**Background**

We build handling cells for foundries, brickworks and car-body plants, and buy our robots under a framework contract. The cells lift castings, pallets and body parts, swing them to the next station and turn them on edge. We need a floor-mounted six-axis robot arm for heavy loads, 150 a year. The control cabinet is bought separately.

**Goals**

- Carry 420 kg, gripper included, with the wrist centre reaching 3,250 mm from the base axis.
- State how far from the tool flange the centre of a full load may lie.
- Turn 180 degrees either way about the base.
- Reach 80, 100, 100, 114, 87 and 158 degrees a second on axes 1 to 6.
- Repeat a position within ±0.2 mm.
- Hold the full load in any pose when the power fails.

**Constraints**

- The base, with its connectors, stands on a concrete pad of 1,200 by 1,000 mm and is held by M24 anchors.
- Mass is at most 3,300 kg, so that our hall cranes can set the arm with slings.
- The tool face follows ISO 9409-1-200: eleven M12 threads and a 12 mm dowel hole on a 200 mm circle, with a 125 mm centring recess.
- The motors run from 400 V servo drives. All cables to the cabinet plug in at the base.
- Protection is IP54; the air carries dust, and water splashes.
- The cells run in shifts. Grease must be renewable on every axis without taking the arm apart.
- The arm works inside a fence whose gate cuts the drives.
- The arm, without its cabinet, should cost no more than EUR 60,000 to make.

**Design reasoning**

**Thirty kilonewton-metres at the shoulder**

I start with the load at full reach. I put the tool face 430 mm ahead of the wrist centre and allow the load's centre another 145 mm. About a level forearm's elbow, the load gives 420 × 9.81 × 2.287 = 9.4 kN m. The wrist adds about 2.0 and the forearm 3.2, so 14.6 kN m in all. Lifting everything that hangs at the elbow, and the lower arm itself, asks about 15 kN m more.

With a motor at the elbow, the shoulder drive would carry both sums, nearly 30 kN m. The elbow's reducer and motor, about 174 kg, would add 2 more. The 450 mm reducer I have in mind is rated for 9 kN m and peaks at 22.5, so this layout loses.

I choose a parallelogram. One shoulder drive tilts the lower arm. The other turns a crank on the same axis, and a rod passes that motion to the elbow. Each drive reacts on the turntable, so the two moments are shared. Both drives use the same motor and reducer, which serves the price. The penalty is the elbow's sweep: axis 3 less axis 2 must stay between −60 and +66 degrees, or the parallelogram lies too flat.

The links are 1,170 mm and 1,712 mm long. The shoulder stands 400 mm ahead of axis 1, and the forearm lies 250 mm above the elbow. With the elbow at −60 degrees, the wrist centre reaches 400 + √(835² + 2,725²) = 3,250 mm.

**Balancing without another half tonne**

Two grey-iron counterweights on the crank's tail bring axis 3 to about 13 kN m, still above 9. Removing 4 kN m more with iron 0.88 m behind the shoulder would take about 460 kg, and the arm would weigh 3,440 kg. A gas spring of 21 to 30 kN on the crank weighs under 9 kg.

Axis 2 gets its own gas spring inside the lower arm. At full reach it pushes with about 40 kN on a lever of 198 mm, which takes 8 kN m off the 15. Over all poses I estimate that 7.9 kN m remains on axis 2 and 9.0 on axis 3.

**Iron links and the forces between them**

At 150 a year I sand-cast the links in ductile iron. Welded boxes save the patterns, but each would need jigs and long welds around the bowl, drums and forks. Castings need draft, cored rooms and 4 mm of stock on milled faces. Base, turntable, lower arm, crank, rod, elbow housing, forearm and wrist are all made this way. The forearm and wrist cheek would be about 1.57 m long in one piece, too long for our machine table, so they are bolted and dowelled together.

At full reach the crank stands at 163.5 degrees to the lower arm. About 14.6 kN m over 478 mm × sin 163.5° pulls the rod with near 108 kN, and at the drive's peak I estimate 190 kN, still to be tested. Its waist, 78 by 56 mm less a tapped hole, then bears about 50 MPa, and the eyes' 21 mm walls about 67 before bending; their fatigue sum is still due before release.

Rod and elbow turn on pairs of taper roller bearings, preloaded by shims under the axle caps for repeatability. Each fork bore is as wide as its bearing. The cone can thus be pressed on to the axle at the bench, and no press force passes through the rollers.

Twelve M16 screws join each shoulder output. With 125 kN each, friction of 0.12 and a radius of 138 mm, they hold 24.8 kN m against the 22.5 peak. Tilt and uneven tightening could use up that tenth, so both must enter the sum before release. A roller bearing between crank and lower arm gives both a second support. The axis 3 reducer's seat is bored 1 mm oversize, so the reducer centres itself before it is bolted and doesn't strain that bearing.

**Base and wrist drives**

Axis 1 bears up to 28 kN m from the two shoulder moments and 8 more because the shoulder stands forward. That is 36 at rest, before the turntable's own weight, against a tilt rating of 44; with both shoulder drives at their peaks it would pass that rating. The motor drives through 88/34 teeth and a reducer of 87. At full reach the inertia is about 11,000 kg m², so the 17.5 kN m peak reaches 80 degrees a second in roughly 0.9 s.

I could put the wrist motors behind the elbow and run nested shafts forward. But a wrist motor weighs 17 kg and adds only 0.3 kN m at the elbow, so I keep them at the wrist and save the shafts. Motor 5 lies across the forearm and drives through a pinion, an idler and a wheel. Motor 6 rides on the wrist body, in line with its reducer.

The wrist must hold 420 × 9.81 × 0.575 = 2.37 kN m, and 2.55 with its own weight. Axis 5 is rated at 2.80 and axis 4 at 2.55. Axis 6, at 1.6 kN m, holds the load 388 mm off its line. The forearm hangs on the axis 4 reducer alone, so I order that with taper bearings for 25 kN m of tilt. It sees 12.6 at rest, and I estimate 22 with axes 1 and 3 at their peaks.

**The smaller pieces**

Motors, reducers, bearings, seals, gas springs and plugs are bought. Axles, pins and cable tubes are turned. The gears are hobbed from 16MnCr5 and case-hardened. Flat covers are laser-cut steel, gaskets are cut from NBR sheet, and the two hoods at the wrist are sintered in PA12, since 150 a year wouldn't repay moulds.

**Twelve cables through turning joints**

Every motor has a power and an encoder cable. All twelve lie in a slack loop in the base and rise through a 70 mm tube in axis 1. Six continue in a hose of 34 mm up the lower arm. Two of these end at motor 4; four pass the hollow axis 4 reducer and are plugged to the wrist's leads. Motor 6's leads coil under a cover and cross axis 5 in a 22 mm bore. The twist is about 130 degrees a metre on axis 1 and 180 on axis 4.

**Putting it together, and greasing it**

The turntable goes on the base with its reducer. Crank, rod and lower arm are joined on the bench and lowered between the cheeks, and the shoulder reducers enter from both sides. Their dowels are already pressed into the carriers, because nothing could back up the links there. Elbow, forearm and wrist follow, then counterweights and harness. The gas springs are pinned empty and charged last. Each axis has a grease inlet and vent on the motor's side and a drain at the output.

**Against the brief**

The model that follows still lacks three changes named below, and the cabinet needs a fourth; all four must be made before release.

- Payload: not shown at rest, with the load's centre on axis 6 and up to 145 mm off the flange, as axes 3 and 4 sit at their ratings on estimated weights; missed at peak torque, where the tilt on the axis 1 and 2 reducers passes their ratings, and to be tested there once they have new main bearings. At 145 mm axis 4 is at its rating, so a load centred further out or to the side must be lighter; if the wrist weighs more than estimated, the 145 mm must shrink.
- Reach: met, at 3,250 mm. A forearm of 1,710 mm would end 2 mm short.
- Base rotation: met, ±180 degrees.
- Speeds: to be tested. Axes 2 and 3 need 4,020 rpm from their motors.
- Repeatability and IP54: to be tested.
- Holding without power: met by calculation. The axis 2 and 3 brakes hold 85 × 241 = 20.5 kN m, enough even with an empty gas spring. Axes 4, 5 and 6 hold 6.76, 4.95 and 2.75, against 2.55, 2.55 and at most 1.6.
- Pad: met; the base takes 1,030 by 801 mm with its connectors.
- Mass: 2,980 kg as modelled. The thicker turntable and the new main bearings will add to it, so the sum must be redone against the 3,300 kg allowed. Sling points are yet to be chosen and checked.
- Tool face, 400 V supply and plugs at the base: met, with eleven M12, the dowel hole and recess, and two connectors.
- Anchors: eight holes take M24; their pull in the concrete at peak torque has yet to be reckoned.
- Fence: the gate must act on the cabinet's stop circuit, and the arm's run-on be measured.
- Life in shifts: not shown; reducers and cables need a sum from the cells' cycles.
- Grease: met on every axis. The wrist disc comes off only after motor 6, so axis 5's drain plug lies below that motor, behind a lidded 22 mm opening in the disc. Above the motor, the slot for its power lead would leave 1.6 mm of the plug covered, and the lead would cross it.
- Cost: not costed; each piece must be priced against the EUR 60,000. The shared shoulder drives, sand castings and mould-free hoods serve it.

Some weak spots stay open. Axis 3 can reach its full rating at rest, so its gas spring must be resized, and its pins moved, to leave room for friction and lost gas: with axis 3 at 65 degrees it pushes in line with the shoulder and gives no help. The axis 2 reducer's tilt is estimated at 12.3 kN m at rest, against 12.7 rated, and goes above that at peak torque. This reducer and axis 1's need main bearings rated for the tilt at that peak, still to be worked out; they may need larger housings. The turntable may see about 305 MPa at the drives' peaks, against a proof stress of 360, which is still to be tested. Its walls must be thickened until yield and fatigue sums leave a normal margin; the mass limit leaves 320 kg. Axes 2 and 3 reach their full ranges only by moving together. The stop buffers absorb a blow at about a third of axis 2's speed, so the controller must brake before them. The cabinet must back it with safety-rated position and speed limits, which cut the drives while the brakes can still stop the arm; whether these holding brakes bear the heat of a stop from full speed must be checked with their maker.

design.py (build123d, millimetres) builds the pieces and their assembly, and ends with product, the parts list, where each made piece names the folder of its shop programs. Its other words: bodies: what moves as one, the first standing still; joins: how the copies of a body hold; joints: a tree, each at 0 in the pose drawn; stops: copies that meet at the end of a range; loops: pins that close a linkage; couples: gears, screws, belts and cables; cables: drawn only; order: each copy with the way it comes from, and how far; show: about six seconds of the product at work; stands: false if it is held, hung or bolted down; mounted: what a wall, door or bench holds; carries: the load of its use; yearly: how many are made in a year; spec: the ratings, loads, sizes and flows of such a product; drives: what moves each axis; tools: tool points with their payload; unit: two parts of one bought reducer or screw. Part 1 of 6:

FILE: design.py
"""Six-axis arm for 420 kg, reaching 3250 mm with its wrist centre, with a parallelogram elbow drive."""

import math
from collections import namedtuple
from functools import cache

from build123d import *


# ---- Axes. Each link is drawn in its own frame: x to the rear, y to the far side, z up.
SHOULDER_X, SHOULDER_Z = -400, 990
ARM_LENGTH = 1170
FOREARM_RISE, FOREARM_LENGTH = 250, 1712
WRIST_LENGTH = 430
ROD_PIN = (465, -112)  # from the shoulder on the crank, and from the elbow on its tail
LEAN, PITCH, WRIST_PITCH = 27, 27, 3
FLANGE_TURN = 15
RANGES = {1: (-180, 180), 2: (-60, 105), 3: (-30, 125), 4: (-200, 200), 5: (-115, 115), 6: (-360, 360)}
ELBOW_RANGE = (-60, 66)
OVERTRAVEL = {2: (-1.5, 1.5), 3: (-0.7, 0), "elbow": (-0.8, 1.4)}  # past the controller's limits, until a buffer is met: 5 to 10 mm at each
STOPS = {key: [end + over for end, over in zip({**RANGES, "elbow": ELBOW_RANGE}[key], past)] for key, past in OVERTRAVEL.items()}
SPEEDS = {1: 80, 2: 100, 3: 100, 4: 114, 5: 87, 6: 158}
POSE = {1: 0, 2: -LEAN, 3: -PITCH, 4: 0, 5: PITCH - WRIST_PITCH, 6: FLANGE_TURN}
PAYLOAD_KG, MASS_KG = 420, 2980

# ---- Shop sizes
STOCK, DRAFT, LEAD_IN, REAMED = 4, 1, 0.8, 0.2
CUTTER_R = 10  # corners of milled flats
BROKEN = 6  # rims up to this size are chamfered, larger ones rounded
PILOT_D = 6.8  # tapping size of M8; these holes hold the castings on the machine
PLAY, SPIGOT_PLAY = 0.04, 0.1  # off a spigot in a turned seat, and in a milled one
TIGHT = {"ball bearing": 0.012, "dowel": 0.012, "dowel hole": 0.02, "diamond pin": 0.03, "pilot": 0.02, "cone": 0.025, "outer ring": 0.065, "bush": 0.08, "liner": 0.6, "grommet": 1}  # press fits
SEAL_LIP = 0.6  # a shaft seal's lip is drawn so far into its shaft
CORD, GROOVE = 2.5, (3.3, 1.95)  # O-rings in face grooves, width and depth: squeezed 22%, filled 76%
PLUG_FACE, SPOT = 20, 2  # spot face of a DIN 908 M12 x 1.5 grease plug
FINE = {8: 1, 12: 1.5, 16: 1.5, 17: 1, 23: 1, 40: 1.5}  # pitches of screw plugs and connectors
ZERO_HOLE, ZERO_PAD = (8, 10), (30, 24, 4)  # each axis has a reamed hole in both its links; a two-pin gauge enters them at its zero
BUFFER_D, BUFFER_H, BUFFER_M, BUFFER_GAP, BUFFER_BOSS = 50, 25, 10, 0.3, 54  # the stop buffers stand just clear at STOPS
Thread = namedtuple("Thread", "pitch core clear head key sink")
METRIC = {3: Thread(0.5, 2.5, 3.4, 5.5, 2.5, 6.5), 4: Thread(0.7, 3.3, 4.5, 7, 3, 8), 5: Thread(0.8, 4.2, 5.5, 8.5, 4, 10), 6: Thread(1, 5, 6.6, 10, 5, 11),
          8: Thread(1.25, 6.8, 9, 13, 6, 15), 10: Thread(1.5, 8.5, 11, 16, 8, 18), 12: Thread(1.75, 10.2, 13.5, 18, 10, 20),
          16: Thread(2, 14, 17.5, 24, 14, 26), 20: Thread(2.5, 17.5, 22, 30, 17, 33)}
NUTS = {6: (10, 5.2), 17: (22, 4), 20: (30, 18), 23: (27, 4)}  # across flats and height: ISO 4032, and the connectors' lock nuts

# ---- Cycloidal reducers: z = 0 is the flange's face on the input side
Bolts = namedtuple("Bolts", "m circle angles")
Reducer = namedtuple("Reducer", "flange_d flange_t body_d spigot nose carrier_d output crank_r input_d bore case carrier port ratio rated tilt kg")  # kg: case, carrier, bearing, disc, crankshaft, seal, input
evenly = lambda count, start=0: tuple(start + 360 * k / count for k in range(count))
thrice = lambda *angles: tuple(turn + a for turn in evenly(3) for a in angles)
REDUCER_1 = Reducer(505, 85, 430, 25, 0, 350, 97, 112, 110, 86, Bolts(12, 465, evenly(24, 7.5)), Bolts(16, 290, thrice(36, 48, 60, 72, 84)), 102, 87, 7000, 44000,
                    (66, 53.5, 6.4, 8, 1.8, 0.18, 4.5))
REDUCER_23 = Reducer(450, 45, 378, 30, 53, 326, 110, 100, 60, 0, Bolts(12, 406, evenly(24, 7.5)), Bolts(16, 276, thrice(39, 53, 67, 81)), 146.5, 241, 9000, 12700,
                     (41, 44, 2.4, 17.8, 2.5, 0.12, 1.25))
REDUCER_4 = Reducer(370, 30, 310, 35, 62, 250, 102, 80, 76, 54, Bolts(12, 340, (0, 15, 30, 81, 99, 230, 245, 260, 275, 312, 328, 345)), Bolts(16, 194, thrice(36, 52, 68, 84)), 23.5, 55, 2550, 25000,
                    (22.7, 30, 6.45, 2.9, 1, 0.1, 2.5))
MAIN_BEARINGS = {REDUCER_4: (220, 285, 41)}  # ISO 355 T2DC220, back to back: this pair alone carries the forearm. The other reducers have their maker's own, of square section
POST_ROWS = {REDUCER_4: (0, 16)}  # between these bearings the carrier's posts reach so much further inward
REDUCER_5 = Reducer(290, 28, 240, 25, 27, 200, 65, 60, 50, 32, Bolts(10, 266, evenly(16, 11.25)), Bolts(12, 165, thrice(37.5, 52.5, 67.5, 82.5)), 342, 75, 2800, 7000,
                    (10.8, 13.2, 0.9, 2.3, 0.6, 0.06, 0.9))
HOLLOW = (REDUCER_1, REDUCER_4)  # the others are of the solid type, whose crank bearings are larger; the input shaft of axis 5 is only drilled, for motor 6's two leads
REDUCER_6 = Reducer(228, 24, 186, 58, 0, 166, 31, 46, 36, 0, Bolts(8, 208, evenly(16, 11.25)[2:-2]), Bolts(8, 138, thrice(36, 52, 68, 84)), 345, 125, 1600, 4000,
                    (5.5, 6.7, 0.2, 2.8, 0.43, 0.02, 1.05))
DOWELS, DOWEL_SPARE = {REDUCER_23: (20, 50), REDUCER_6: (10, 20)}, 2  # three between link and carrier clock them and back up the screws' friction; each hole is so much deeper
DOWELS_IN_CARRIER = (REDUCER_23,)  # they are pressed in on the bench: into these carriers, since no anvil backs a link between the cheeks, and on axis 6 into the flange
DOWEL_PLAY = {REDUCER_23: 0.5, REDUCER_6: 0.3}  # their room in the other piece, which the register centres
PORT_D, PORT_WINDOW, PORT_RING = 8, 14, 12  # grease passes windows in the discs and leaves by a port in the output face, on its screw circle
PORT_MOUTH = (24, 6)  # the axis 1 window is opened out where a planet wheel lies over it
DRAIN_M = {1: 16, 2: 16, 3: 12, 4: 12, 5: 12, 6: 8}  # flush plugs at the ends of the drillings from these ports
CASE_FLOAT = 1  # in the far drum's bore: the axis 3 reducer centres itself on the crank before it is bolted, so the support bearing isn't strained
PLANET_GAP, PLANET_T, THROW = 2, 14, 1
AXIS1_Z = 325  # faces on which the reducers' flanges lie
SHOULDER_MID, SHOULDER_SEAT = 15, 330
AXIS4_X, AXIS5_Y, AXIS6_X = -205, 170, -374

# ---- Servo motors: z = 0 is the flange's face, the shaft points to +z, the sockets to +x
Key = namedtuple("Key", "width height length in_shaft in_hub")  # DIN 6885 A
Motor = namedtuple("Motor", "side length cap cap_side notch spigot_d spigot m circle flange_t shaft_d shaft_l key end_m power_m power_at rated peak brake kg")  # kg: frame, cap, stator, rotor, bearing, brake, encoder
LARGE_MOTOR = Motor(180, 256, 37, 100, 30, 114.3, 3, 12, 200, 18, 35, 79, Key(10, 8, 50, 5, 3.3), 10, 40, 32, 52, 150, 85, (9.7, 0.4, 16.4, 10, 0.43, 2.45, 0.14))
MEDIUM_MOTOR = Motor(180, 184, 38, 120, 30, 114.3, 3, 12, 200, 18, 35, 79, Key(10, 8, 50, 5, 3.3), 10, 23, 32, 28, 80, 43, (7.5, 0.56, 9.5, 6.3, 0.43, 2.45, 0.14))
SMALL_MOTOR = Motor(130, 220, 27, 112, 21, 110, 6, 8, 145, 14, 22, 58, Key(6, 6, 32, 3.5, 2.8), 6, 23, 44, 16, 45, 22, (5.3, 0.38, 5.9, 3.7, 0.21, 1, 0.09))
ENCODER_M, SOCKET_H, SOCKET_FOOT, SHAFT_SHOULDER = 17, 16, 8, 8
MOTOR1_Z, SHOULDER_MOTOR, MOTOR4_X, MOTOR5_Y, MOTOR6_X = 465, 406, -67, 183, -144

# ---- Spur stages
Gear = namedtuple("Gear", "module teeth width")
PINION_1, WHEEL_1 = Gear(3, 34, 34), Gear(3, 88, 30)
PINION_4, WHEEL_4 = Gear(2.5, 28, 29), Gear(2.5, 80, 25)
PINION_5, IDLER_5, WHEEL_5 = Gear(2.5, 24, 28), Gear(2.5, 54, 33), Gear(2.5, 72, 25)
BACKLASH, WHEEL_RECESS, WHEEL_POCKET, WHEEL_SCREWS = 0.15, 4, 9, 8
WHEEL_AT = {REDUCER_1: -63, REDUCER_4: -61, REDUCER_5: -47}
HUB_WALL, END_WASHER = 8, {10: (45, 4), 6: (30, 3)}
IDLER_BEARING, IDLER_SPACER, IDLER_PILOT, IDLER_HEAD = (20, 47, 14), (28, 5), (18, 4.5), (28, 4, 7.5)  # 6204; head: diameter, height, counterbore
apart = lambda a, b: a.module * (a.teeth + b.teeth) / 2
MOTOR1_Y, MOTOR4_Y = apart(PINION_1, WHEEL_1), -apart(PINION_4, WHEEL_4)
IDLER_X = apart(WHEEL_5, IDLER_5) - FOREARM_LENGTH
MOTOR5_X = IDLER_X + apart(IDLER_5, PINION_5)
Tube = namedtuple("Tube", "d bore length flange_d circle seal_d seal_t bush_d")  # flanged cable tubes, their DIN 3760 seals and the ISO 3547 bushes that centre them there
TUBE_1, TUBE_4, TUBE_5 = Tube(80, 70, 269, 104, 93, 100, 10, 85), Tube(50, 42, 260, 74, 63, 72, 8, 55), Tube(28, 22, 170, 52, 41, 47, 7, REDUCER_5.bore)
TUBE_FLANGE_T, TUBE_M, TUBE_TAPER, BUSH_L = 4, 4, (1.5, 20), 20  # the taper that opens the seal's lip: depth and angle
LINER_WALL, LINER_L, LINER_RIM = 1.5, 14, 4  # in the open mouths of the tubes
tube_bolts = lambda size: Bolts(TUBE_M, size.circle, evenly(4, 45))

# ---- Pivots: taper roller bearings 30216 and 33210 on flanged stub axles; the rod pulls with 108 kN at rest, and 190 at the most
# Each pilot is as wide as its bearing, so the axle passes through the fork with its cone and sealing ring already on it
Pivot = namedtuple("Pivot", "bore outside width ring_w cone_w shoulder_d face pilot_d pilot_fit seat cap_d cap_t bolts jacks")  # jacks: threads that force an axle out again
ELBOW_PIVOT = Pivot(80, 140, 28.25, 22, 26, 124, 125, 140, -SPIGOT_PLAY, 209, 188, 16, Bolts(10, 166, evenly(12, 15)), Bolts(8, 166, evenly(2, 90)))
ROD_PIVOT = Pivot(50, 90, 32, 24.5, 32, 78, 34, 90, TIGHT["pilot"], 58, 146, 16, Bolts(10, 120, evenly(10, 18)), Bolts(8, 120, evenly(2)))
SHIM_T, NILOS_T = 1, 0.3  # the shim under each cap is lapped, or exchanged, to set the bearings' preload
PRONG_IN, PRONG_OUT = 38, 72
SUPPORT_BEARING, SUPPORT_Y, SUPPORT_BOSS_R = (140, 190, 30), 36, 112  # between crank and lower arm

# ---- Base
PLATE_L, PLATE_W, PLATE_T, PLATE_R = 930, 800, 36, 90
FOOT_L, FOOT_W, FOOT_H = 200, 190, 4
ANCHORS, ANCHOR_D, ANCHOR_FACE = [(420, 255), (320, 355)], 25, 48  # in each corner, for M24
DOME = [(0, 30), (362, 30), (362, 36), (354, 36), (343, 47), (338, 135, 190), (256, 237, 3), (0, 237)]  # its foot is chamfered, not blended
DOME_ROOM = [(0, -40), (306, -40), (302, 128, 36), (246, 191, 10), (0, 191)]  # with chamfers
BASE_TOP, BASE_UNDER, BASE_WALL = 233, 195, 26
REAR_BOX, SIDE_BOX = (536, 430, 205), (372, 398, 188)  # reach or length, width or reach, height
REAR_FRAME = (80, 5)  # the rear box ends in a frame: its length, and how far it stands out at the sides
REAR_WINDOW, SIDE_WINDOW, WINDOW_Z, WINDOW_RIM = (300, 100), (230, 84), 112, 22
ZERO_LUGS = [(180, 330, 46, 150, 243), (270, 292, 40, 150, 231)]  # angle, reach, width, foot, top
STOP_SEAT = (420, 52, 246)  # x, radius, top: for a stop that narrows axis 1, which is not fitted at the full range
BASE_PILOTS = [(-420, 0), (0, -375), (-218, 370), (218, 370)]
FLOOR_D, FLOOR_Z, FLOOR_BOLTS = 672, 10, Bolts(6, 644, evenly(16, 11.25))  # the cover that closes the underside
DRAIN1_AT = (290.5, 211)  # radius and height, in the near lug
CLAMP_AT, CLAMP_HOLE, CLAMP_LUG_R = (356, -60, 80), 70, 50  # the harness is gripped here, and twists along the loop that follows

# ---- Turntable
RING_R, RING_TOP, FLOOR_T = 322, 447, 22
RING_POCKET, CORE_CHAMFER = (262, 298), 8
FORK_PADS, FORK_PAD_Y, FORK_PAD_Z, FORK_HOLES = (135, 264), 335, (385, 443), (168, 226)
BOWL_R, BOWL_FOOT, BOWL_HEADING, BOWL_LEAN, RIM_Z = 328, (62, -18), 164, 32, 672  # the bowl stands on the ring, and leans forward and to the far side
BOWL_FLARE = [(440, 66, (-116, -312), -34), (560, 45, (-150, -340), -46), (672, 31, (-330, -344), -72),
              (790, 21, (-514, -340), -86)]  # it flows into the near cheek: height, the angle at which it leaves the round, the point where it ends, and its heading there
BOWL_END, TABLE_WALL, JUNCTION_RIM = -100, 30, 24  # it ends inside the cheeks
FRONT_WINDOW = [(-192, 454, 30), (132, 454, 40), (132, 554, 44), (-86, 554, 150)]
NEAR_CHEEK_Y, FAR_CHEEK_Y, FAR_DRUM_Y = (-360, -217), (280, 390), 267
NEAR_DRUM_R, FAR_DRUM_R, FAR_DRUM_EDGE = 240, 250, (236, 345)
NEAR_CHEEK = [(SHOULDER_X, SHOULDER_Z, NEAR_DRUM_R), (-170, 528, -30), (-94, 478, 34), (68, 478, 34), (35, 690, 60)]  # outlines are belts round circles
FAR_CHEEK = [(SHOULDER_X, SHOULDER_Z, FAR_DRUM_EDGE[0]), (-400, 722, -22), (-344, 704, 32), (-270, 622, -45), (-84, 474, 34), (68, 474, 34), (35, 690, 60)]
RIM_CENTRE, RIM_R, RIM_END = (-124, 36), 260, (-312, -250)  # between the cheeks the rim is thickened inward, back to these x on the near and the far side
RIM_SWEEP = (40, 45)  # it sweeps up into the near and the far cheek by these radii
CHEEK_ROOTS = [[(-470, 696), (-470, 600), (RIM_END[0], 600), (RIM_END[0], 696, 24)],
               [(-470, 800), (-470, 560), (RIM_END[0], 560), (RIM_END[0], 800)]]  # x and z: there the cheeks' walls are thickened to take it
FAR_WEB = [(-400, 800), (-400, 560), (RIM_END[1], 560), (RIM_END[1], 722), (-284, 722, 16), (-284, 800)]  # an inner wall boxes the far cheek's root, and ties the rim to the drum
NEAR_HEEL, NEAR_HEEL_Y = [(64, RING_TOP - 5), (126, RING_TOP - 5), (126, 540, 20), (92, 600), (64, 600)], -300  # behind the junction box the near cheek's rear wall runs down to the floor
FAR_BEAD, FAR_BEAD_Y = [(-250, 1080), (35, 690, 40), (42, 430), (130, 430), (130, 1080)], 330  # a bead stiffens the far cheek's rear edge, and leaves room to mill motor 1's seat
FAR_LUG, FAR_LUG_Y = (100, 44, 8, -160, 572), (295, 376)  # on the far cheek's sloping edge: length, height, corner radius, x, z
SETBACK, SETBACK_Y = [(-205, 824, 20), (130, 725), (130, 1200), (-205, 1200)], -322
CHEEK_WINDOW = [(-150, 836, 12), (-22, 800, 12), (-140, 985, 12)]
JUNCTION_PAD, JUNCTION_Y = [(-132, 443, 14), (142, 443, 14), (142, 549, 30), (-23, 636, 60), (-157, 642, 14)], -392
OUTLET, OUTLET_D = (8, 536), 56
STOP_WEDGE, STOP_WEDGE_Y = [(-664, 760, 4), (-654, 742, 8), (-232, 612), (-400, 770), (-520, 803)], -286
ARM_BUFFER_Y, ARM_BUFFER_R = -247, (260, 276)  # for the block on the lower arm: one in front, and one behind
REAR_STOP = [(-44, 0), (27, 0), (27, -24, 12), (-36, -120), (-60, -120)]  # the lug under that one, about its seat
TAIL_BUFFER = (800, -47)  # under the crank's tail: x on the crank, and y
GLANDS, GLAND_D, GLAND_DEPTH = [(-336, 739), (-248, 764)], 52, 36  # an M40 plug passes them
DOG_PLATE, DOG = (262, 328, 303, 52), (332, 60, 250)  # radii, underside, angle; reach, width, underside. The dog meets only a stop that the user fits
DOG_BOSS = (305, 22, 13, 9)  # under both ends of its plate: radius, angle, own radius, height
SEAL1_Z = 460
GLAND1_D, GLAND1_Z = 106, (465, 477)  # over that seal a gland closes the axis 1 tube, and turns with the turntable
TABLE_PILOTS = Bolts(0, sum(RING_POCKET), (15, 48, 128, 146, 221, 312, 330, 348))
CHEEK_PILOTS = [(8, 680), (53, 660), (-215, 690)]
CHEEK_PAD, CHEEK_PAD_H = [(*CHEEK_PILOTS[0], 17), (*CHEEK_PILOTS[1], 17)], 6
DRUM_BOSS, DRUM_MARKS_Y = (234, 30, 12), (-240, 288)  # under the far drum: radius, diameter, height

# ---- Gas springs. One pushes the crank's clevis, for axis 3; the other stands inside the lower arm, for axis 2
GasSpring = namedtuple("GasSpring", "d bore rod_d start length rod_length stroke eye_d rod_eye_d eye_w neck_d force kg")  # force: kN, extended and pushed in; kg: cylinder, rod
CRANK_SPRING = GasSpring(76, 64, 36, 68, 357, 303, 256, 64, 56, 36, 32, (21, 30), (5.6, 3))
ARM_SPRING = GasSpring(82, 70, 50, 70, 565, 528, 264, 60, 60, 30, 26, (34, 48), (9, 8.6))
PISTON_T, GLAND_T, CYLINDER_FLOOR = 12, 15, 6
# Each eye holds a spherical plain bearing, so no skew between two castings reaches the rod's seal. The forks are left as cast, wide enough for their scatter, and shim packs centre the eyes
FORK_ROOM, FORK_LEAD_IN, EYE_SHIM = 4, 3, (25.2, 35, 3.5)
SPRING_Y, SPRING_GAP, LUG_T = 27, CRANK_SPRING.eye_w + 2 * FORK_ROOM, 26
SPRING_PIN, SPRING_ANCHOR, SPRING_PIN_D = (-102, -162), (-86, 500), 25  # on the crank; on the turntable: dead centre is at 65 degrees of axis 3
BALANCER_Y, BALANCER_GAP, BALANCER_LUG_T, BALANCER_LUG_R = -118, ARM_SPRING.eye_w + 2 * FORK_ROOM, 19, 38
BALANCER_ANCHOR = GLANDS[0]  # its pin is reached through that hole
BALANCER_LEGS = [(-392, 640, 22), (-222, 452, 20)]  # to the bowl's wall and to the floor
CLEVIS_R, ANCHOR_R, CLEVIS_SINK = 55, 30, 8  # the clevis pin's head and its screws are sunk
CLEVIS_PIN, ANCHOR_PIN, BALANCER_PIN = (76, 5, 96), (54, 5, SPRING_GAP + 2 * LUG_T), (50, 5, BALANCER_GAP + 2 * BALANCER_LUG_T)  # head diameter and height, length
PIN_BOLTS = Bolts(5, 38, evenly(2))  # through the pins' heads

# ---- Lower arm
ARM_SIDE = [(0, 0, 230), (124, 205, 148), (1330, 900, -1225), (0, ARM_LENGTH, 124), (-12, 540, 305), (-12, 250, 298)]
ARM_NEAR, ARM_PARTING, ARM_WALL, ARM_EDGE, ARM_FAR_EDGE = -205, -70, 29, 16, 9
ARM_FAR = [(60, -400), (60, 470, 500), (250, 880, 400), (250, 1400)]
FOOT_SLOT_Y, FOOT_SLOT_Z, FOOT_RING_R = (-165, -25), 178, 115
NEAR_LEG = [(ARM_NEAR, 0), (FOOT_SLOT_Y[0], 0), (FOOT_SLOT_Y[0], 300), (ARM_NEAR + ARM_WALL, 400), (ARM_NEAR, 400)]  # y and z: it keeps its thickness past the slot's end, then tapers to the wall
FAR_LEG = [(0, 0, FOOT_RING_R), (4, 400, FOOT_RING_R), (-250, 400, 108), (-184, 186, 108), (-158, 30, -44)]  # it sweeps from the belly down to a ring round the support bearing
FORK_Y, FORK_Z, FORK_R, FORK_RIM = (-149, 194), 755, 165, (24, 13)  # its rim is rolled, and at the back chamfered
FORK_BOSS_R, FORK_BOSS_IN, FAR_BOSS = 116, 130, (112, 282)
ROD_WAY, ROD_WAY_Y = [(116, 0), (400, 0), (400, 560), (116, 560), (116, 420), (84, 350), (84, 110), (116, 56)], (-36, 300)  # the heel is set back on the far side, for the rod and the crank
PRONG_WAY, PRONG_WAY_Y = [(164, 446, 24), (164, 120), (400, 120), (400, 446)], (-81, -35)  # there the crank's near prong enters a window when the elbow is folded
ROD_SLOT, ROD_SLOT_Y = [(28, -140), (400, -140), (400, 700), (48, 700), (48, 610), (70, 330), (70, 110), (28, 64)], (-36, 33)  # the rod lies in it at full reach
TAIL_SLOT, TAIL_SLOT_Y = [(-12, 810), (-12, 740), (32, 655), (86, 615), (400, 615), (400, 810)], (-80, 80)  # and the elbow's tail in this one
HOSE_HOLE, SIDE_HOLE = (-115, 15, 130), (-18, 813, 96)  # the balancer's upper pin is sunk in the side hole
BALANCER_WAY = [(-50, -58), (54, -58), (122, -260), (-106, -260)]  # in which its rod swings, from that pin
STOP_BLOCK, STOP_BLOCK_Y = [(-118, 180, 7), (-46, 180, 7), (-46, 301, 7), (-118, 285, 7)], -276
ARM_PADS, ARM_PAD, ARM_PAD_PITCH = [(6, 1005), (-20, 543)], (96, 40, 8), 58
ARM_ROW, ARM_ROW_PITCH = (-22, 343), 33  # over the block: a dowel hole between four M8, for a stop that narrows the range

# ---- Crank and counterweights
HUB = [(0, 70), (128, 70, 6), (133, 120, 120), (192, 215, 30), (192, 246, 3), (0, 246)]
HUB_ROOM = [(0, 0), (46, 0), (46, 100, 6), (102, 100, 8), (110, 134), (152, 200, 6), (92, 200, 5), (92, 239), (159, 239), (159, 290), (0, 290)]  # with chamfers
TAIL_FORK, TAIL_END = (ROD_PIN[0], ROD_PIN[1] - 8, 94), (950, -10, 72)
TAIL_RELIEF = [(470, -224), (640, -130, 200), (925, -60, 24), (965, -104), (965, -300), (470, -300)]  # its underside is hollowed over the harness and the ring
CRANK_WEB = [(0, 0, 128), TAIL_FORK]
CRANK_WEB_PLAN = [(100, 71), (312, 71), (326, PRONG_IN + 2), (600, PRONG_IN + 2), (600, 66), (530, 87), (383, 87), (368, 126), (356, 138), (100, 138)]  # radius and y
WEB_POCKET, WEB_FLOOR_Y = [(196, 30, 30), (342, -16, 20), (316, -162, 20), (146, -124, 40)], 92  # the web is a channel
CRANK_TAIL = [(110, -85, 55), TAIL_FORK, TAIL_END, (800, 15, 78), (440, 285, -300)]
KEEL_PLAN = [(140, 90), (140, 74), (312, -80), (1100, -80), (1100, 90)]  # a keel under the rod carries both prongs on to the hub: radius and y
KEEL_RELIEF, KEEL_RELIEF_Y = [(130, -78), (300, -119, 60), (400, -36), (400, 130), (130, 130)], -20  # for the lower arm's heel
TAIL_EYE_D = 70
CRANK_GAP = [(436, -186, 60), (498, -186, 60), (600, -124), (928, 5), (928, -100), (1040, -100), (1040, 130), (100, 130), (100, -70, 20), (312, -122, 100)]  # the rod lies in it when the elbow is folded
CLEVIS = [(*SPRING_PIN, CLEVIS_R), (-46, -102, 24), (-94, -116, 26)]  # the lugs taper toward the axis
CLEVIS_ROOT, CLEVIS_ROOT_Y = [(-46, -108, 58), (0, -50, 40), (-76, -66, 40)], 205  # and the far one flows into the hub
CLEVIS_HOLLOW = (54, (-90, 108, -150), (-46, 170, -80))  # which is cored from inside: diameter, from, to
CLEVIS_GAP = [(-90, -90), (90, -90), (90, 12), (30, 22), (12, 37), (-16, 37), (-34, 34), (-90, 58)]  # about the pin: the bridge fills what the eye and its neck leave
HUB_DRAIN = (42, 90, 15)  # a boss on the hub: diameter, length from the reducer's port, lean
HUB_BOSS = (-138, -112, 180, 38)  # x, z, face, diameter
HUB_CAP = (25, 10)
WEIGHT = [(740, 63, 16), (883, -157, 30), (976, -100, 30), (962, 159, 16)]
WEIGHT_NECK = [(750, 54, 16), (842, -80, 24), (924, -62, 24), (916, 105, 16)]
WEIGHT_Y, WEIGHT_WALL = (PRONG_OUT, 230, 400), 56
TIE_ROD, WEIGHT_SINK = (20, 500, 22), (42, 26)  # thread, length and end above the nut's seat; that seat's diameter and depth
WEIGHT_BOLTS, WEIGHT_DOWELS = [(852, -50), (896, -36)], [(796, 40), (868, 54)]
WEIGHT_PIN, WEIGHT_PIN_HOLE = (16, 45), (16, 24)
WEIGHT_BOSS = (300, 42, 24)  # lifting boss: y, diameter, height
CRANK_PILOTS = [(225, -60), (290, -68), (650, -84), (660, -20)]

# ---- Rod
ROD_EYE_R, ROD_T = 66, 56
ROD_WAIST = 39
ROD_HOLES, ROD_HOLE_SINK = [240, 425, 478, 610, 742, 797, 929, 982], 14

# ---- Elbow housing
ELBOW_SIDE = [(-183, 42, 35), (0, 0, 100), (230, -106, 70), (*ROD_PIN, 80), (410, 175, -170), (130, 90, 55), (-22, 200, -84), (-170, 160, 48)]
ELBOW_PLAN = [(-230, 125), (105, 125, 60), (215, PRONG_OUT, 80), (560, PRONG_OUT)]
ELBOW_ROOM_PLAN = [(-240, 80), (95, 80, 60), (190, 50, 80), (362, 50, 20)]
ELBOW_ROOM = [(-240, -180), (110, -180), (110, -100, 20), (180, -108, 30), (340, -30, 14), (300, 6, 60), (200, 50, 30), (200, 200), (-240, 200)]
ELBOW_GAP = [(396, -42, 30), (110, -180), (110, -260), (580, -260), (580, 40), (410, 40)]
ROD_BUFFER = (215, 54.8, 4.8)  # in that gap: along the rod, and the rod's half width and taper there
ELBOW_RIB, ELBOW_RIB_Y = [(-140, 120), (90, 100), (200, 50), (208, 98), (165, 128, 100), (50, 360, 250), (-140, 435, 20)], (53, 76)
RIB_FOOT = [(53, 118), (82, 84), (100, 84), (100, 142), (76, 166, 30), (76, 190), (53, 190)]  # y and z: along its whole length the rib stands on the side wall
ELBOW_DRUM, ELBOW_EDGE, SKIRT_R = [(0, -218), (200, -218, 5), (200, -92, 44), (0, -92)], 5, 150  # the drum's wall sweeps down into the side walls by that radius
ELBOW_CAVITY_X, SEAL4_X = -112, -80
DRUM_UNDER = 26  # inside the channel the drum's rear edge is chamfered
ELBOW_KNOB, ELBOW_LUG = (339, 12, 32), (322, -108, 22, 90)  # x, z, radius; the lug also has its face
ELBOW_PAD = [(286, -104, 7), (330, -70, 7)]  # a ledge over that lug
RIB_PILOTS = [(x, z) for x in (-30, 30) for z in (190, 300)]
ELBOW_PILOTS = [(180, 0), (240, -70), (-135, 15)]

# ---- Forearm
FOREARM_TIP, ROOT_X, ROOT_R = -1540, -298, 210
ROOT_RIM_X = -334  # the root's rim, which takes its screws, reaches so far
FOREARM = [(0, FOREARM_TIP), (136, FOREARM_TIP), (126, -1240), (126, -568, 300), (ROOT_R, -402, 210), (ROOT_R, -294), (0, -294)]
FOREARM_ROOM = [(0, FOREARM_TIP - 20), (100, FOREARM_TIP - 20), (100, -1320), (107, -1260), (107, -620), (122, -530), (175, -426), (190, -370), (190, ROOT_RIM_X), (0, ROOT_RIM_X)]
ROOT_BOLTS, ROOT_SPIGOT = Bolts(12, 360, evenly(16, 11.25)), (336, 8)
ROOT_WEB_X, ROOT_WEB_T, ROOT_HOLE_D = -534, 12, 120  # a web where the bell meets the tube
JOINT_Y = 129  # its tip lies in a rebate of the wrist cheek, so the scoop runs on into the cheek's face
SCOOP = [(-1296, -200), (-1392, -10, 300), (FOREARM_TIP, 125), (FOREARM_TIP - 30, 125), (FOREARM_TIP - 30, -200)]
POCKET = [(-1450, 0, 100), (-1320, 0, 40)]  # round motor 5, in both castings
PADS_X, PAD, PAD_Y, PAD_WINDOW = (-1160, -655), (210, 134, 52), -132, (160, 84, 34)
PAD_SCREWS = [(x, z) for x in (-55, 55) for z in (-54, 54)]
SMALL_PAD = (-1306, 34, 84, -138)  # x, length, height, face
ZERO_PLATE_Y = -208
ZERO_PLATE = [(-382, -42, 5), (-340, -42, 5), (-322, -13, 12), (-233, -13, 4), (-220, -2), (-220, 2), (-233, 13, 4), (-322, 13, 12), (-340, 42, 5), (-382, 42, 5)]
ZERO_SCREWS = [(-360, -24), (-360, 24)]
FOREARM_PILOTS = [(PADS_X[1] + i * 42, j * 35) for i in (-1, 1) for j in (-1, 1)]  # in the far wall, to hold it on the machine
RING_X, RING_OD, RING_WALL, RING_RECESS, RING_HOLES_X = -229, 410, 15, 7, -262  # the adapter ring at the root
RING_FLANGE_T, RING_FLOOR_T, RING_LIP, RING_SCREW_ROOM = 25, 31, 12, 32  # it is dished round the reducer's nose, and its skirt is scalloped for the screws' driver
DISH_GAP, DISH_FILLET, DISH_RELIEF = 3, 7, 1  # off that nose; at the floor; off the diameter ahead of the spigot
DRAIN4_X, ACCESS_M = -320, 16  # the axis 4 drain is in that floor; a plugged hole in the forearm's rim passes its plug and a drain pipe
HOLDER_X, HOLDER_FOOT, HOLDER_WALL, COUPLING_PITCH = -1160, (70, 76, 8), 6, 40  # behind the front pad the harness ends, and the wrist's leads are plugged to it
HOLDER_SCREWS, HOLDER_WASHER, COUPLING_L, COUPLING_END = [(HOLDER_X + dx, 0) for dx in (-24, 20)], (6.4, 18, 1.6), 30, 21

# ---- Wrist cheek. It is bolted to the forearm, since the two in one are too long for the machine table
CHEEK_SIDE = [(-FOREARM_LENGTH, 0, 158), (-1520, -1143, -1000), (-1455, 0, 139), (-1150, 0, 62), (-1455, 0, 139), (-1520, 1143, -1000)]
COVER_SIDE = [*CHEEK_SIDE[:3], (-1368, 0, 117), *CHEEK_SIDE[4:]]
CHEEK_Y, CHEEK_WEB_Y, CHEEK_RIM, CHEEK_FLANGE_T = (125, 255), (MOTOR5_Y, 208), 38, 33
CHEEK_HOLLOW, CHEEK_WELLS = [(-1340, 0, 62), (-1150, 0, 24)], (-1549, 84, 17, 146)  # cored behind the pocket, and on both sides of it from the gears' room: x, z, radius and floor
CHEEK_RAMP = [(-1246, 259), (-1075, 132), (-1075, 270), (-1246, 270)]
CHEEK_TAB = (-1602, -146, 32, 34, 166)  # on the underside: x, z, length, height, and y of its far end
CHEEK_BOLTS = [(x, side * z) for x, z in ((-1490, 121), (-1432, 116), (-1368, 100), (-1300, 82)) for side in (-1, 1)]
CHEEK_DOWELS, CHEEK_PIN, CHEEK_PIN_HOLE = [(-1461, 119), (-1334, -91)], (12, 32), (12, 18)
COVER_SCREWS = [(-1854, 0), *((x, side * z) for x, z in ((-1812, 102), (-1690, 142), (-1560, 125), (-1400, 113), (-1276, 44)) for side in (-1, 1))]
CROSS_WALL_X, CHEEK_CABLE = (-1376, -1356), (-1320, 44)
GEAR_COVER_T, CABLE_COVER_H, CABLE_COVER_WALL = 6, 44, 3
CABLE_COVER, CABLE_COVER_SCREWS = [(-FOREARM_LENGTH, 0, 118), (CHEEK_CABLE[0], 0, 44)], [(x, side * z) for x, z in ((-1788, 76), (-1415, 53)) for side in (-1, 1)]

# ---- Wrist body
WRIST_R, WRIST_SHOULDER_X = 120, -296
WRIST_HEAD = [(0, -378), (WRIST_R, -378), (WRIST_R, WRIST_SHOULDER_X, 3), (97, WRIST_SHOULDER_X, 3), (50, -205, 40), (50, -160), (0, -160)]
WRIST_ROOM = [(0, -400), (89, -400), (89, -316), (80, -316), (80, -300, 5), (28, -205, 7), (28, -120), (0, -120)]  # with chamfers
WRIST_PLATE_Y, WRIST_PLATE_R, WRIST_SEAT_Y = (75, 111), 136, 87  # the screws' heads and the disc's posts are sunk to the seat
WRIST_PLATE = [(0, 0, WRIST_PLATE_R), (-150, 190, -102), (-185, 0, 66), (-150, -190, -102)]
WRIST_ARM = [(76, WRIST_SHOULDER_X - 8), (WRIST_R, WRIST_SHOULDER_X - 8), (WRIST_R - 1, -100), (WRIST_R - 34, -100), (WRIST_R - 34, -170), (WRIST_R - 28, -232, 5), (56, -240)]  # solid with the cone where the gap would be too thin for sand
WRIST_ARM_CUT = [(WRIST_SHOULDER_X - 1, -130), (WRIST_SHOULDER_X - 1, -45, 30), (-245, WRIST_PLATE_Y[0] + 1, 56), (-90, WRIST_PLATE_Y[0] + 1), (-90, -130)]
NECK_RIB, NECK_BOSS = ([(-250, -40), (-250, -70), (-160, -62), (-160, -40)], 12), (11, 14)  # on the near side of the neck: outline and thickness; behind the motor's screws: radius and length
WRIST_RIB = (-280, -150, 28)  # it ties the plate to the motor's neck: from, to, half height
TROUGH_Y, TROUGH_SCREWS = 89, [Vector(REDUCER_5.carrier.circle / 2, 0).rotate(Axis.Z, a) for a in (22.5, 97.5)]
CABLE_TROUGH = [(0, 0, 31), (TROUGH_SCREWS[0].X, TROUGH_SCREWS[0].Y, -17), (104, 84, 20), (30, 126, 20), (TROUGH_SCREWS[1].X, TROUGH_SCREWS[1].Y, -17)]  # its waist leaves those two screws whole seats
DISC = [(0, 0, 158), (-90, 119, 10), (-114, 84, -18), (-130, 54, 10), (-130, -54, 10), (-114, -84, -18), (-90, -119, 10)]
DISC_Y, DISC_WALL = 68, 3
DISC_TONGUE = [(-100, 60), (-136, 60), (-136, 67, 4), (-181, 67, 4), (-181, 56), (-214, 60, 5), (-214, 96, 12), (-100, 100)]  # over and under the neck, the shroud runs on to the head
DISC_SCREWS, DISC_BOSS = [(-15, -112), (-15, 112), (112, 0)], [(-84, 131, 13), (-46, 148, 13)]
DISC_SLOTS = [[(23, 74, 12), (31, 100, 12)], [(68, 64, 12), (87, 82, 12)]]  # for motor 6's leads
DRAIN5_LID_D = 22  # the axis 5 drain is reached through a lidded hole in the disc, below motor 6
FLANGE_D, FLANGE_RIM, FLANGE_NECK = 240, 18, (222, 30)
TOOL_BOLTS, TOOL_RECESS, TOOL_DOWEL = Bolts(12, 200, evenly(12, 90)), (125, 8), 12  # ISO 9409-1-200: a dowel and eleven M12
ZERO6_ANGLE, DRAIN6_Z = 202.5, 44.5

# ---- Shoulder motor plates and their domes
PLATE_RIM_T, PLATE_HUB_R, PLATE_ROOM, PLATE_PLUG_R = 42, 190, (176, 51), 112
DOME_COVER_R, DOME_COVER_H, DOME_COVER_HOLE, DOME_COVER_T, DOME_COVER_EDGE, DOME_BOLTS = 215, 30, 262, 1.5, 24, Bolts(4, 296, evenly(4, 45))

# ---- Covers, connectors and the encoders' backup battery
SHEET_T, PANEL_T, ZERO_PLATE_T, GASKET_T, GASKET_FITTED = 3, 4, 6, 2, 1.6
GEAR_COVER_Y = CHEEK_Y[1] + GASKET_FITTED + GEAR_COVER_T
CONNECTORS, EARTH_AT = [(-60, 26), (-60, -26)], (90, 0)  # on the rear plate: power, signals
CONNECTOR, CONNECTOR_CUT, CONNECTOR_HOLES = (140, 43, 29), (112, 35), (130, 32)  # size 24 B bulkhead housing
BOARD, BOARD_AT, BOARD_HOLES, STANDOFF = (100, 60, 1.6), (-50, 0), (90, 50), (4.2, 10)
BATTERY_PLUG, ENCODER_PLUG = (36, 0), (-30, 0)  # on the board
BATTERY, BATTERY_AT, BATTERY_EARS, EAR_T = (58, 52, 18), (62, 0), 72, 4
POWER_D, LIGHT_POWER_D, SIGNAL_D = 15, 10, 7
BUNDLE_D, BUNDLE_AT, BUNDLE_FAN, CLAMP_T = 28, (-9, -12), 1.2, 16  # the six cables of the upper axes, their place in the axis 1 tube, and how far they are spread up to its gland
UPPER_LANES = {(n, d): Vector(r, 0).rotate(Axis.Z, turn + 120 * k) for k, n in enumerate((4, 5, 6)) for d, r, turn in ((LIGHT_POWER_D, 6.3, 20), (SIGNAL_D, 10.4, 80))}  # in that bundle
HOSE_D, HOSE_Y = 34, -51  # from the turntable to the elbow they lie in a hose; it passes midway between the balancer and the clevis
CLIP_H, CLIP_WALL, CLIP_W, CLIP_FOOT, CLIP_BOLTS = 30, 4, 20, (54, 20, 11), Bolts(6, 36, evenly(2))  # hose clips: height of the centre, ring, foot and its two threads
GUIDE, GUIDE_LEAN, GUIDE_CLIPS, GUIDE_SCREWS = (85, 385, 32, 8), 14, (115, 290), (336, 370)  # a bar that carries the hose up to axis 2: from and to below that axis, width, thickness
ARM_CLIP, ELBOW_CLIP, FOREARM_CLIP = (-45, 325), (66, 204), (-990, 60, 120)  # x and z on the far wall and on the rib; x, face and screws' seat of a boss ahead of the couplings
COUPLING_M = {LIGHT_POWER_D: SMALL_MOTOR.power_m, SIGNAL_D: ENCODER_M}  # the couplings differ in size, and those of one size in their keys
LANES = {(1, POWER_D): (22, 8), (1, SIGNAL_D): (8, -2), (2, POWER_D): (18, -16), (2, SIGNAL_D): (-2, 8), (3, POWER_D): (8, 22), (3, SIGNAL_D): (-12, 24)}  # the others' places there


# ======== Places

WAYS = {"+X": (1, 0, 0), "-X": (-1, 0, 0), "+Y": (0, 1, 0), "-Y": (0, -1, 0), "+Z": (0, 0, 1), "-Z": (0, 0, -1)}
FLIP = Rot(180, 0, 0)
SIDES = (("-Y", -1), ("+Y", 1))


def facing(way, x=0, y=0, z=0):
    """A place whose z axis points that way."""
    return Plane((x, y, z), x_dir=(0, 1, 0) if way[1] == "X" else (1, 0, 0), z_dir=WAYS[way]).location


def up(z):
    return Pos(0, 0, z)


def radial(axis, angle, r, z):
    """A place on a round face about that axis; its z points outward."""
    return axis * Rot(0, 0, angle) * Pos(r, 0, z) * Rot(0, 90, 0)


def circle_of(at, bolts):
    return [at * Rot(0, 0, a) * Pos(bolts.circle / 2, 0) for a in bolts.angles]


SHOULDER = Pos(SHOULDER_X, 0, SHOULDER_Z)
ARM = SHOULDER * Rot(0, LEAN, 0)
CRANK = SHOULDER * Rot(0, PITCH, 0)
ROD = Pos((CRANK * Pos(ROD_PIN[0], 0, ROD_PIN[1])).position) * Rot(0, LEAN, 0)
ELBOW = Pos((ARM * up(ARM_LENGTH)).position) * Rot(0, PITCH, 0)
FORE = ELBOW * up(FOREARM_RISE)
WRIST = Pos((FORE * Pos(-FOREARM_LENGTH, 0, 0)).position) * Rot(0, WRIST_PITCH, 0)
FLANGE = WRIST * Rot(FLANGE_TURN, 0, 0)

# Reducers and motors, in the frames of the links that they join
AXIS1 = facing("-Z", z=AXIS1_Z)
CARRIER1 = AXIS1 * Rot(0, 0, 90 - REDUCER_1.port)  # its port looks to the near side

AXIS2 = facing("+Y", y=SHOULDER_MID - SHOULDER_SEAT)
AXIS3 = facing("-Y", y=SHOULDER_MID + SHOULDER_SEAT)
AXIS4 = facing("-X", x=AXIS4_X)
AXIS5 = facing("-Y", y=AXIS5_Y) * Rot(0, 0, -60)
AXIS6 = facing("-X", x=AXIS6_X)
WRIST_CENTRE = Pos(-FOREARM_LENGTH, 0, 0)
MOTOR1 = facing("-Z", 0, MOTOR1_Y, MOTOR1_Z)
MOTOR_ON_PLATE = up(SHOULDER_SEAT - SHOULDER_MOTOR)
MOTOR2, MOTOR3 = AXIS2 * MOTOR_ON_PLATE * Rot(0, 0, 90), AXIS3 * MOTOR_ON_PLATE * Rot(0, 0, -90)
MOTOR4 = facing("-X", MOTOR4_X, MOTOR4_Y) * Rot(0, 0, -90)
MOTOR5 = facing("+Y", MOTOR5_X, MOTOR5_Y)
MOTOR6 = facing("-X", MOTOR6_X) * Rot(0, 0, -90)


def output_of(axis, reducer):
    """The link's face on a reducer's output; z points out of the link."""
    return axis * up(reducer.output) * FLIP


def carrier_bolts(axis, reducer):
    return [p * FLIP for p in circle_of(axis * up(reducer.output), reducer.carrier)]


def dowel_places(axis, reducer):
    return circle_of(axis * up(reducer.output), reducer.carrier._replace(angles=evenly(3)))


def dowel_seats(places, reducer):
    """In the piece that keeps the dowels: reamed undersize."""
    d, length = DOWELS[reducer]
    return drilled(places, d - TIGHT["dowel hole"], length / 2 + DOWEL_SPARE, reamed=True)


def dowel_holes(axis, reducer):
    """In the link; where the carrier keeps the dowels, they are drilled clear and have a lead-in."""
    (d, length), places = DOWELS[reducer], [p * FLIP for p in dowel_places(axis, reducer)]
    if reducer not in DOWELS_IN_CARRIER:
        return dowel_seats(places, reducer)
    wide = d + DOWEL_PLAY[reducer]
    return drilled(places, wide, length / 2 + DOWEL_SPARE, sink=wide + 2 * LEAD_IN)


def port_of(axis, reducer):
    """The grease port in a reducer's output face; z points into the link."""
    return axis * Rot(0, 0, reducer.port) * Pos(reducer.carrier.circle / 2, 0, reducer.output)


def motor_bolts(at, motor):
    return circle_of(at, Bolts(motor.m, motor.circle, evenly(4, 45)))


# ======== Outlines and bodies

def belt(circles, inset=0):
    """The face inside a belt that runs anticlockwise round circles (x, y, r); with r under 0 it passes inside of that one."""
    circles = [(Vector(x, y), r - inset) for x, y, r in circles]
    runs = []
    for (a, ra), (b, rb) in zip(circles, circles[1:] + circles[:1]):
        out = (b - a).normalized().rotate(Axis.Z, -math.degrees(math.acos((ra - rb) / (b - a).length)))
        runs.append((a + out * ra, b + out * rb))
    with BuildSketch(mode=Mode.PRIVATE) as face:
        with BuildLine():
            for (start, end), (after, _) in zip(runs, runs[1:] + runs[:1]):
                Line(start, end)
                if (after - end).length > 1e-6:
                    TangentArc(end, after, tangent=end - start)
        make_face()
    return face.sketch.face() if face.sketch.face().normal_at().Z > 0 else -face.sketch.face()


def polygon(corners, inset=0):
    """The face inside corners (x, y) or (x, y, radius); inset moves every side inward."""
    points = [Vector(c[0], c[1]) for c in corners]
    if sum(a.cross(b).Z for a, b in zip(points, points[1:] + points[:1])) < 0:
        return polygon(corners[::-1], inset)
    circles = []
    for k, corner in enumerate(corners):
        a, b = (points[k] - points[k - 1]).normalized(), (points[(k + 1) % len(points)] - points[k]).normalized()
        left = math.copysign(1, a.cross(b).Z)
        r = left * max(corner[2] - left * inset, 4) if len(corner) > 2 else 0
        centre = points[k] + (a + b).rotate(Axis.Z, 90) * ((r + inset) / (1 + a.dot(b)))
        circles.append((centre.X, centre.Y, r))
    return belt(circles)


def chamfered(corners, most=math.inf):
    """Corners (x, y); one with a third number, up to most, is cut off so far back along both its sides."""
    points, out = [Vector(c[0], c[1]) for c in corners], []
    for k, (corner, p) in enumerate(zip(corners, points)):
        ends = [p + (q - p).normalized() * corner[2] for q in (points[k - 1], points[(k + 1) % len(points)]) if len(corner) > 2 and corner[2] <= most]
        out += [(e.X, e.Y) for e in ends] or [corner]
    return out


def oblong(length, width, r, x=0, y=0):
    return polygon([(x + i * length / 2, y + j * width / 2, r) for i, j in ((-1, -1), (1, -1), (1, 1), (-1, 1))])


def disc(x, y, r):
    return Pos(x, y) * Face(Wire.make_circle(r))


def mirrored(half):
    """An outline from its half on +y."""
    return [*half, *((c[0], -c[1], *c[2:]) for c in half[::-1])]


def prism(face, axis, low, high, parting=None, edge=(0, 0), draft=DRAFT):
    """A face drawn in (y, z), (x, z) or (x, y), extruded along X, Y or Z; it tapers away from the parting, and its two rims are broken or rounded."""
    plane, way = {"X": (Plane.YZ, 1), "Y": (Plane.XZ, -1), "Z": (Plane.XY, 1)}[axis]
    start, is_round = low if parting is None else parting, len(face.edges()) == 1
    with BuildPart(mode=Mode.PRIVATE) as body:
        for end in (low, high):
            if end != start:
                half = extrude(face, abs(end - start), dir=(0, 0, 1), taper=0 if parting is None or is_round else draft, mode=Mode.PRIVATE).solid()
                if parting is not None and is_round:
                    half = half.draft(half.faces().filter_by(GeomType.CYLINDER), Plane.XY, draft)
                add(plane.offset(way * start) * (half if way * (end - start) > 0 else half.mirror(Plane.XY)))
        for end, r in zip((0, -1), edge):
            if r:
                (fillet if r > BROKEN else chamfer)(body.faces().sort_by(getattr(Axis, axis))[end].edges(), r)
    return body.part


def turned(profile, axis="Z", at=(0, 0, 0)):
    """A profile of corners (r, along) revolved about X, Y or Z."""
    plane = Plane(at, x_dir=(0, 0, 1) if axis != "Z" else (1, 0, 0), z_dir={"X": (0, 1, 0), "Y": (-1, 0, 0), "Z": (0, -1, 0)}[axis])
    with BuildPart(mode=Mode.PRIVATE) as body:
        revolve(plane * polygon(chamfered(profile, BROKEN)), Axis(at, WAYS["+" + axis]))
    return body.part


def tube(outside, inside, low, high):
    return turned([(inside / 2, low), (outside / 2, low), (outside / 2, high), (inside / 2, high)])


def block(x, y, z):
    return Solid.make_box(x[1] - x[0], y[1] - y[0], z[1] - z[0], Plane((x[0], y[0], z[0])))


def border(faces):
    """The edges round a patch of faces."""
    return [e for f in faces for e in f.edges() if sum(e in g.edges() for g in faces) == 1]


# ======== Machined features. In each, z of "at" points out of the work

Seat = namedtuple("Seat", "name at d rise keep mouth", defaults=(0, 0))  # round, its floor at z = 0; keep: a spigot; mouth: height of the lead-in
Flat = namedtuple("Flat", "name at length width rise")
Hole = namedtuple("Hole", "at d depth tap thread pitch reamed flat sink", defaults=(0, 0, 0, False, False, 0))  # its mouth at z = 0; sink: a countersink's diameter


def tapped(places, m, thread, pitch=0):
    pitch = pitch or METRIC[m].pitch
    return [Hole(p, METRIC[m].core if pitch == METRIC[m].pitch else m - pitch, math.ceil(thread + 3 * pitch), m, thread, pitch) for p in places]


def clear(places, m, depth, sink=0):
    return [Hole(p, METRIC[m].clear, depth) for p in places] + [Hole(p, METRIC[m].sink, sink, flat=True) for p in places if sink]


def spot_faces(places, d, depth=SPOT):
    return [Hole(p * up(depth), d, depth, flat=True) for p in places]


def drilled(places, d, depth, **how):
    return [Hole(p, d, depth, **how) for p in places]


def zero_holes(*places):
    return drilled(places, *ZERO_HOLE, reamed=True)


def drain_hole(n, place, depth):
    """The drilling that meets a reducer's port, tapped for its plug."""
    m = DRAIN_M[n]
    return Hole(place, m - FINE[m], depth, m, 15, FINE[m])


def drain_holes(n, axis, reducer, place):
    """From the port into the link, and from a round face across to it."""
    x, _, z = (port_of(axis, reducer).inverse() * place).position
    return [drain_hole(n, place, math.floor(x) - 1), Hole(port_of(axis, reducer) * FLIP, PORT_D, round(z, 1))]


def buffer_boss(place, depth):
    return place * turned([(0, -depth), (BUFFER_BOSS / 2, -depth), (BUFFER_BOSS / 2, 0), (0, 0)])


def buffer_holes(places):
    return tapped(places, BUFFER_M, 16)


def clip_screws(clip, wall):
    """The heads of a hose clip's screws, behind the wall that it stands on."""
    return [p * up(-wall) * FLIP for p in circle_of(clip, CLIP_BOLTS)]


def cutter(feature):
    if isinstance(feature, Flat):
        return prism(oblong(feature.length, feature.width, CUTTER_R), "Z", 0, feature.rise)
    if isinstance(feature, Seat):
        r, mouth = feature.d / 2, feature.mouth
        wall = [(r, mouth - LEAD_IN), (r + LEAD_IN, mouth)] if mouth else []
        return turned([(feature.keep / 2, 0), (r, 0), *wall, (r + LEAD_IN if mouth else r, feature.rise), (feature.keep / 2, feature.rise)])
    r, drill = feature.d / 2, feature.d / 2 - REAMED * feature.reamed
    point = [(0, -feature.depth)] if feature.flat else [(0, -feature.depth - drill / math.tan(math.radians(59))), *[(drill, -feature.depth)] * feature.reamed]
    mouth = [(r, -feature.thread), (feature.tap / 2, -feature.thread), (feature.tap / 2, 0)] if feature.tap else [(r, -LEAD_IN), (r + LEAD_IN, 0)] if feature.reamed else [(r, 0)]
    if feature.sink:
        mouth[-1:] = [(mouth[-1][0], mouth[-1][0] - feature.sink / 2), (feature.sink / 2, 0)]
    return turned([*point, (r, -feature.depth), *mouth, (0, 0)])


@cache
def cutter_of(kind, *sizes):
    return cutter(kind(*sizes))


def machine(*groups):
    """Cuts seats, flats and holes out of the piece that is being built."""
    for features in groups:
        add([f.at * cutter_of(type(f), *f._replace(at=None)) for f in features], mode=Mode.SUBTRACT)


def reducer_seats(axis, reducer, flange_rise):
    """A housing's face for the reducer's flange, and the bore for its spigot."""
    depth = reducer.spigot + 2
    return [Seat("reducer face", axis, reducer.flange_d + 4, flange_rise), Seat("reducer bore", axis * up(-depth), reducer.body_d, depth + 1, mouth=depth)]


def output_seats(axis, reducer, rim_d, depth):
    """A link's recess for the reducer's output, and the rim round it."""
    at = output_of(axis, reducer)
    return [Seat("rim", at * up(depth), rim_d, STOCK + 1), Seat("output recess", at, reducer.carrier_d, depth + STOCK + 1, mouth=depth)]


def motor_bore(at, motor, depth):
    return Seat("motor spigot", at * FLIP * up(-depth), motor.spigot_d, depth + 1, mouth=depth)


def motor_holes(at, motor, thread):
    return tapped([p * FLIP for p in motor_bolts(at, motor)], motor.m, thread)


def stub_places(pivot, x, z):
    """The two faces for a pivot's stub axles."""
    return [facing(way, x, side * pivot.seat, z) for way, side in SIDES]


def stub_seats(pivot, x, z, rise, through):
    return [s for at in stub_places(pivot, x, z) for s in (Seat("cap recess", at, pivot.cap_d + 4, rise), Seat("axle bore", at * up(-through), pivot.pilot_d, through + 1, mouth=through))]


def stub_holes(pivot, x, z, thread):
    return [h for at in stub_places(pivot, x, z) for h in tapped(circle_of(at, pivot.bolts), pivot.bolts.m, thread)]


def bearing_places(pivot, x, z):
    """The two shoulders for a pivot's outer rings."""
    return [facing(way, x, side * (pivot.face - pivot.width), z) for way, side in SIDES]


def bearing_seats(pivot, x, z, face_d, behind=0):
    """behind: the thickness of a disc that lies behind the ring."""
    depth = pivot.width + behind
    return [s for at in bearing_places(pivot, x, z) for s in (Seat("boss face", at * up(pivot.width), face_d, STOCK + 1), Seat("bearing seat", at * up(-behind), pivot.outside - TIGHT["outer ring"], depth + 1, mouth=depth))]


def bush_bore(at, size, depth):
    return Seat("bush bore", at * up(-depth), size.bush_d, depth + 1, mouth=depth)


def pin_seat_holes(face, pin):
    return [*drilled([face], SPRING_PIN_D, pin[2] + 3, reamed=True), *tapped(circle_of(face, PIN_BOLTS), PIN_BOLTS.m, 12)]


def tube_holes(face, size):
    return tapped(circle_of(face, tube_bolts(size)), TUBE_M, 10)


def cast(body, cores):
    """A raw casting: the body less its cores."""
    with BuildPart(mode=Mode.PRIVATE) as casting:
        add(body)
        for core in cores:
            add(core, mode=Mode.SUBTRACT)
    return casting.part


# ======== Base

REAR_FACE, SIDE_FACE = facing("+X", REAR_BOX[0] - 6, 0, WINDOW_Z), facing("+Y", 0, SIDE_BOX[1] - 6, WINDOW_Z)
FEET = [(i * (PLATE_L - FOOT_L - 20) / 2, j * (PLATE_W - FOOT_W - 20) / 2) for i in (-1, 1) for j in (-1, 1)]
TUBE1_FACE = facing("-Z", z=BASE_UNDER)
BASE_EARTH = TUBE1_FACE * Pos(REDUCER_1.carrier.circle / 2, 0)  # on the bare screw face
ANCHOR_PLACES = [Pos(i * x, j * y, PLATE_T) for x, y in ANCHORS for i in (-1, 1) for j in (-1, 1)]
FLOOR_FACE = facing("-Z", z=FLOOR_Z)
BASE_CLAMP = Plane(CLAMP_AT, x_dir=(0, 0, -1), z_dir=(-1, 0, 0)).location
DRAIN_1 = radial(CARRIER1, REDUCER_1.port, DRAIN1_AT[0], AXIS1_Z - DRAIN1_AT[1])


def window_screws(window):
    return [(i * (window[0] + WINDOW_RIM) / 2, j * (window[1] + WINDOW_RIM) / 2) for i in (-1, 0, 1) for j in (-1, 1)]


@cache
def base_body():
    with BuildPart() as base:
        add(prism(oblong(PLATE_L, PLATE_W, PLATE_R), "Z", FOOT_H, PLATE_T, FOOT_H, (0, 3), 2))
        add([prism(oblong(FOOT_L, FOOT_W, PLATE_R - 10, x, y), "Z", -STOCK, FOOT_H, FOOT_H, draft=5) for x, y in FEET])
        add(turned(DOME))
        add(prism(oblong(REAR_BOX[0], REAR_BOX[1], 24, REAR_BOX[0] / 2), "Z", FOOT_H, REAR_BOX[2], FOOT_H, (0, 10)))
        add(prism(oblong(REAR_FRAME[0], REAR_BOX[1] + 2 * REAR_FRAME[1], 12, REAR_BOX[0] - REAR_FRAME[0] / 2 - 8), "Z", FOOT_H, REAR_BOX[2] - 12, FOOT_H, (0, 4)))
        add(prism(oblong(SIDE_BOX[0], SIDE_BOX[1], 16, 0, SIDE_BOX[1] / 2), "Z", FOOT_H, SIDE_BOX[2], FOOT_H, (0, 8)))
        for angle, reach, width, foot, top in ZERO_LUGS:
            add(Rot(0, 0, angle) * prism(oblong(reach - 262, width, 8, (reach + 262) / 2), "Z", foot - 50, top, foot - 50, (0, 3)))
        add(prism(disc(STOP_SEAT[0], 0, STOP_SEAT[1]), "Z", REAR_BOX[2] - 5, STOP_SEAT[2], REAR_BOX[2] - 5, (0, 5), 10))
    return base.part


@cache
def base_cores():
    with BuildPart() as room:
        add(turned(chamfered(DOME_ROOM)))
        add(tube(TUBE_1.d - 2 * STOCK, 0, 100, BASE_TOP + 40))
        add(prism(oblong(REAR_BOX[1] - 2 * BASE_WALL, REAR_BOX[2] - PLATE_T - BASE_WALL, 20, 0, (REAR_BOX[2] + PLATE_T - BASE_WALL) / 2), "X", 100, REAR_BOX[0] - 6 - BASE_WALL))
        add(prism(oblong(SIDE_BOX[0] - 2 * BASE_WALL, SIDE_BOX[2] - PLATE_T - BASE_WALL - 4, 20, 0, (SIDE_BOX[2] + PLATE_T - BASE_WALL + 4) / 2), "Y", 100, SIDE_BOX[1] - 6 - BASE_WALL))
        for face, (length, width) in ((REAR_FACE, REAR_WINDOW), (SIDE_FACE, SIDE_WINDOW)):
            add(face * prism(oblong(length, width, 14), "Z", -BASE_WALL - 5, 1))
            add(face * prism(oblong(length + 2 * WINDOW_RIM + 4, width + 2 * WINDOW_RIM + 4, 12), "Z", 0, 50))
        x, y, z = CLAMP_AT
        lug = belt([(y, z, CLAMP_LUG_R), *((y + side * CLAMP_LUG_R, PLATE_T - 10, 10) for side in (-1, 1))]) - disc(y, z, CLAMP_HOLE / 2)
        add(prism(lug.face(), "X", x - CLAMP_T - 2, x + 2), mode=Mode.SUBTRACT)
    return [room.part]


BASE_SEATS = [*(Flat("foot", facing("-Z", x, y), FOOT_L + 10, FOOT_W + 10, STOCK + 1) for x, y in FEET),
              Seat("cover seat", FLOOR_FACE, FLOOR_D + 6, FLOOR_Z - FOOT_H + 1),
              Seat("screw face", facing("-Z", z=BASE_UNDER), REDUCER_1.carrier.circle + 36, STOCK + 1, keep=REDUCER_1.carrier.circle - 36),
              *output_seats(AXIS1, REDUCER_1, 520, BASE_TOP - AXIS1_Z + REDUCER_1.output),
              Seat("tube face", TUBE1_FACE, TUBE_1.flange_d + 4, STOCK + 1), Seat("tube bore", up(BASE_UNDER - 1), TUBE_1.d, 35, mouth=AXIS1_Z - REDUCER_1.output - BASE_UNDER + 1)]
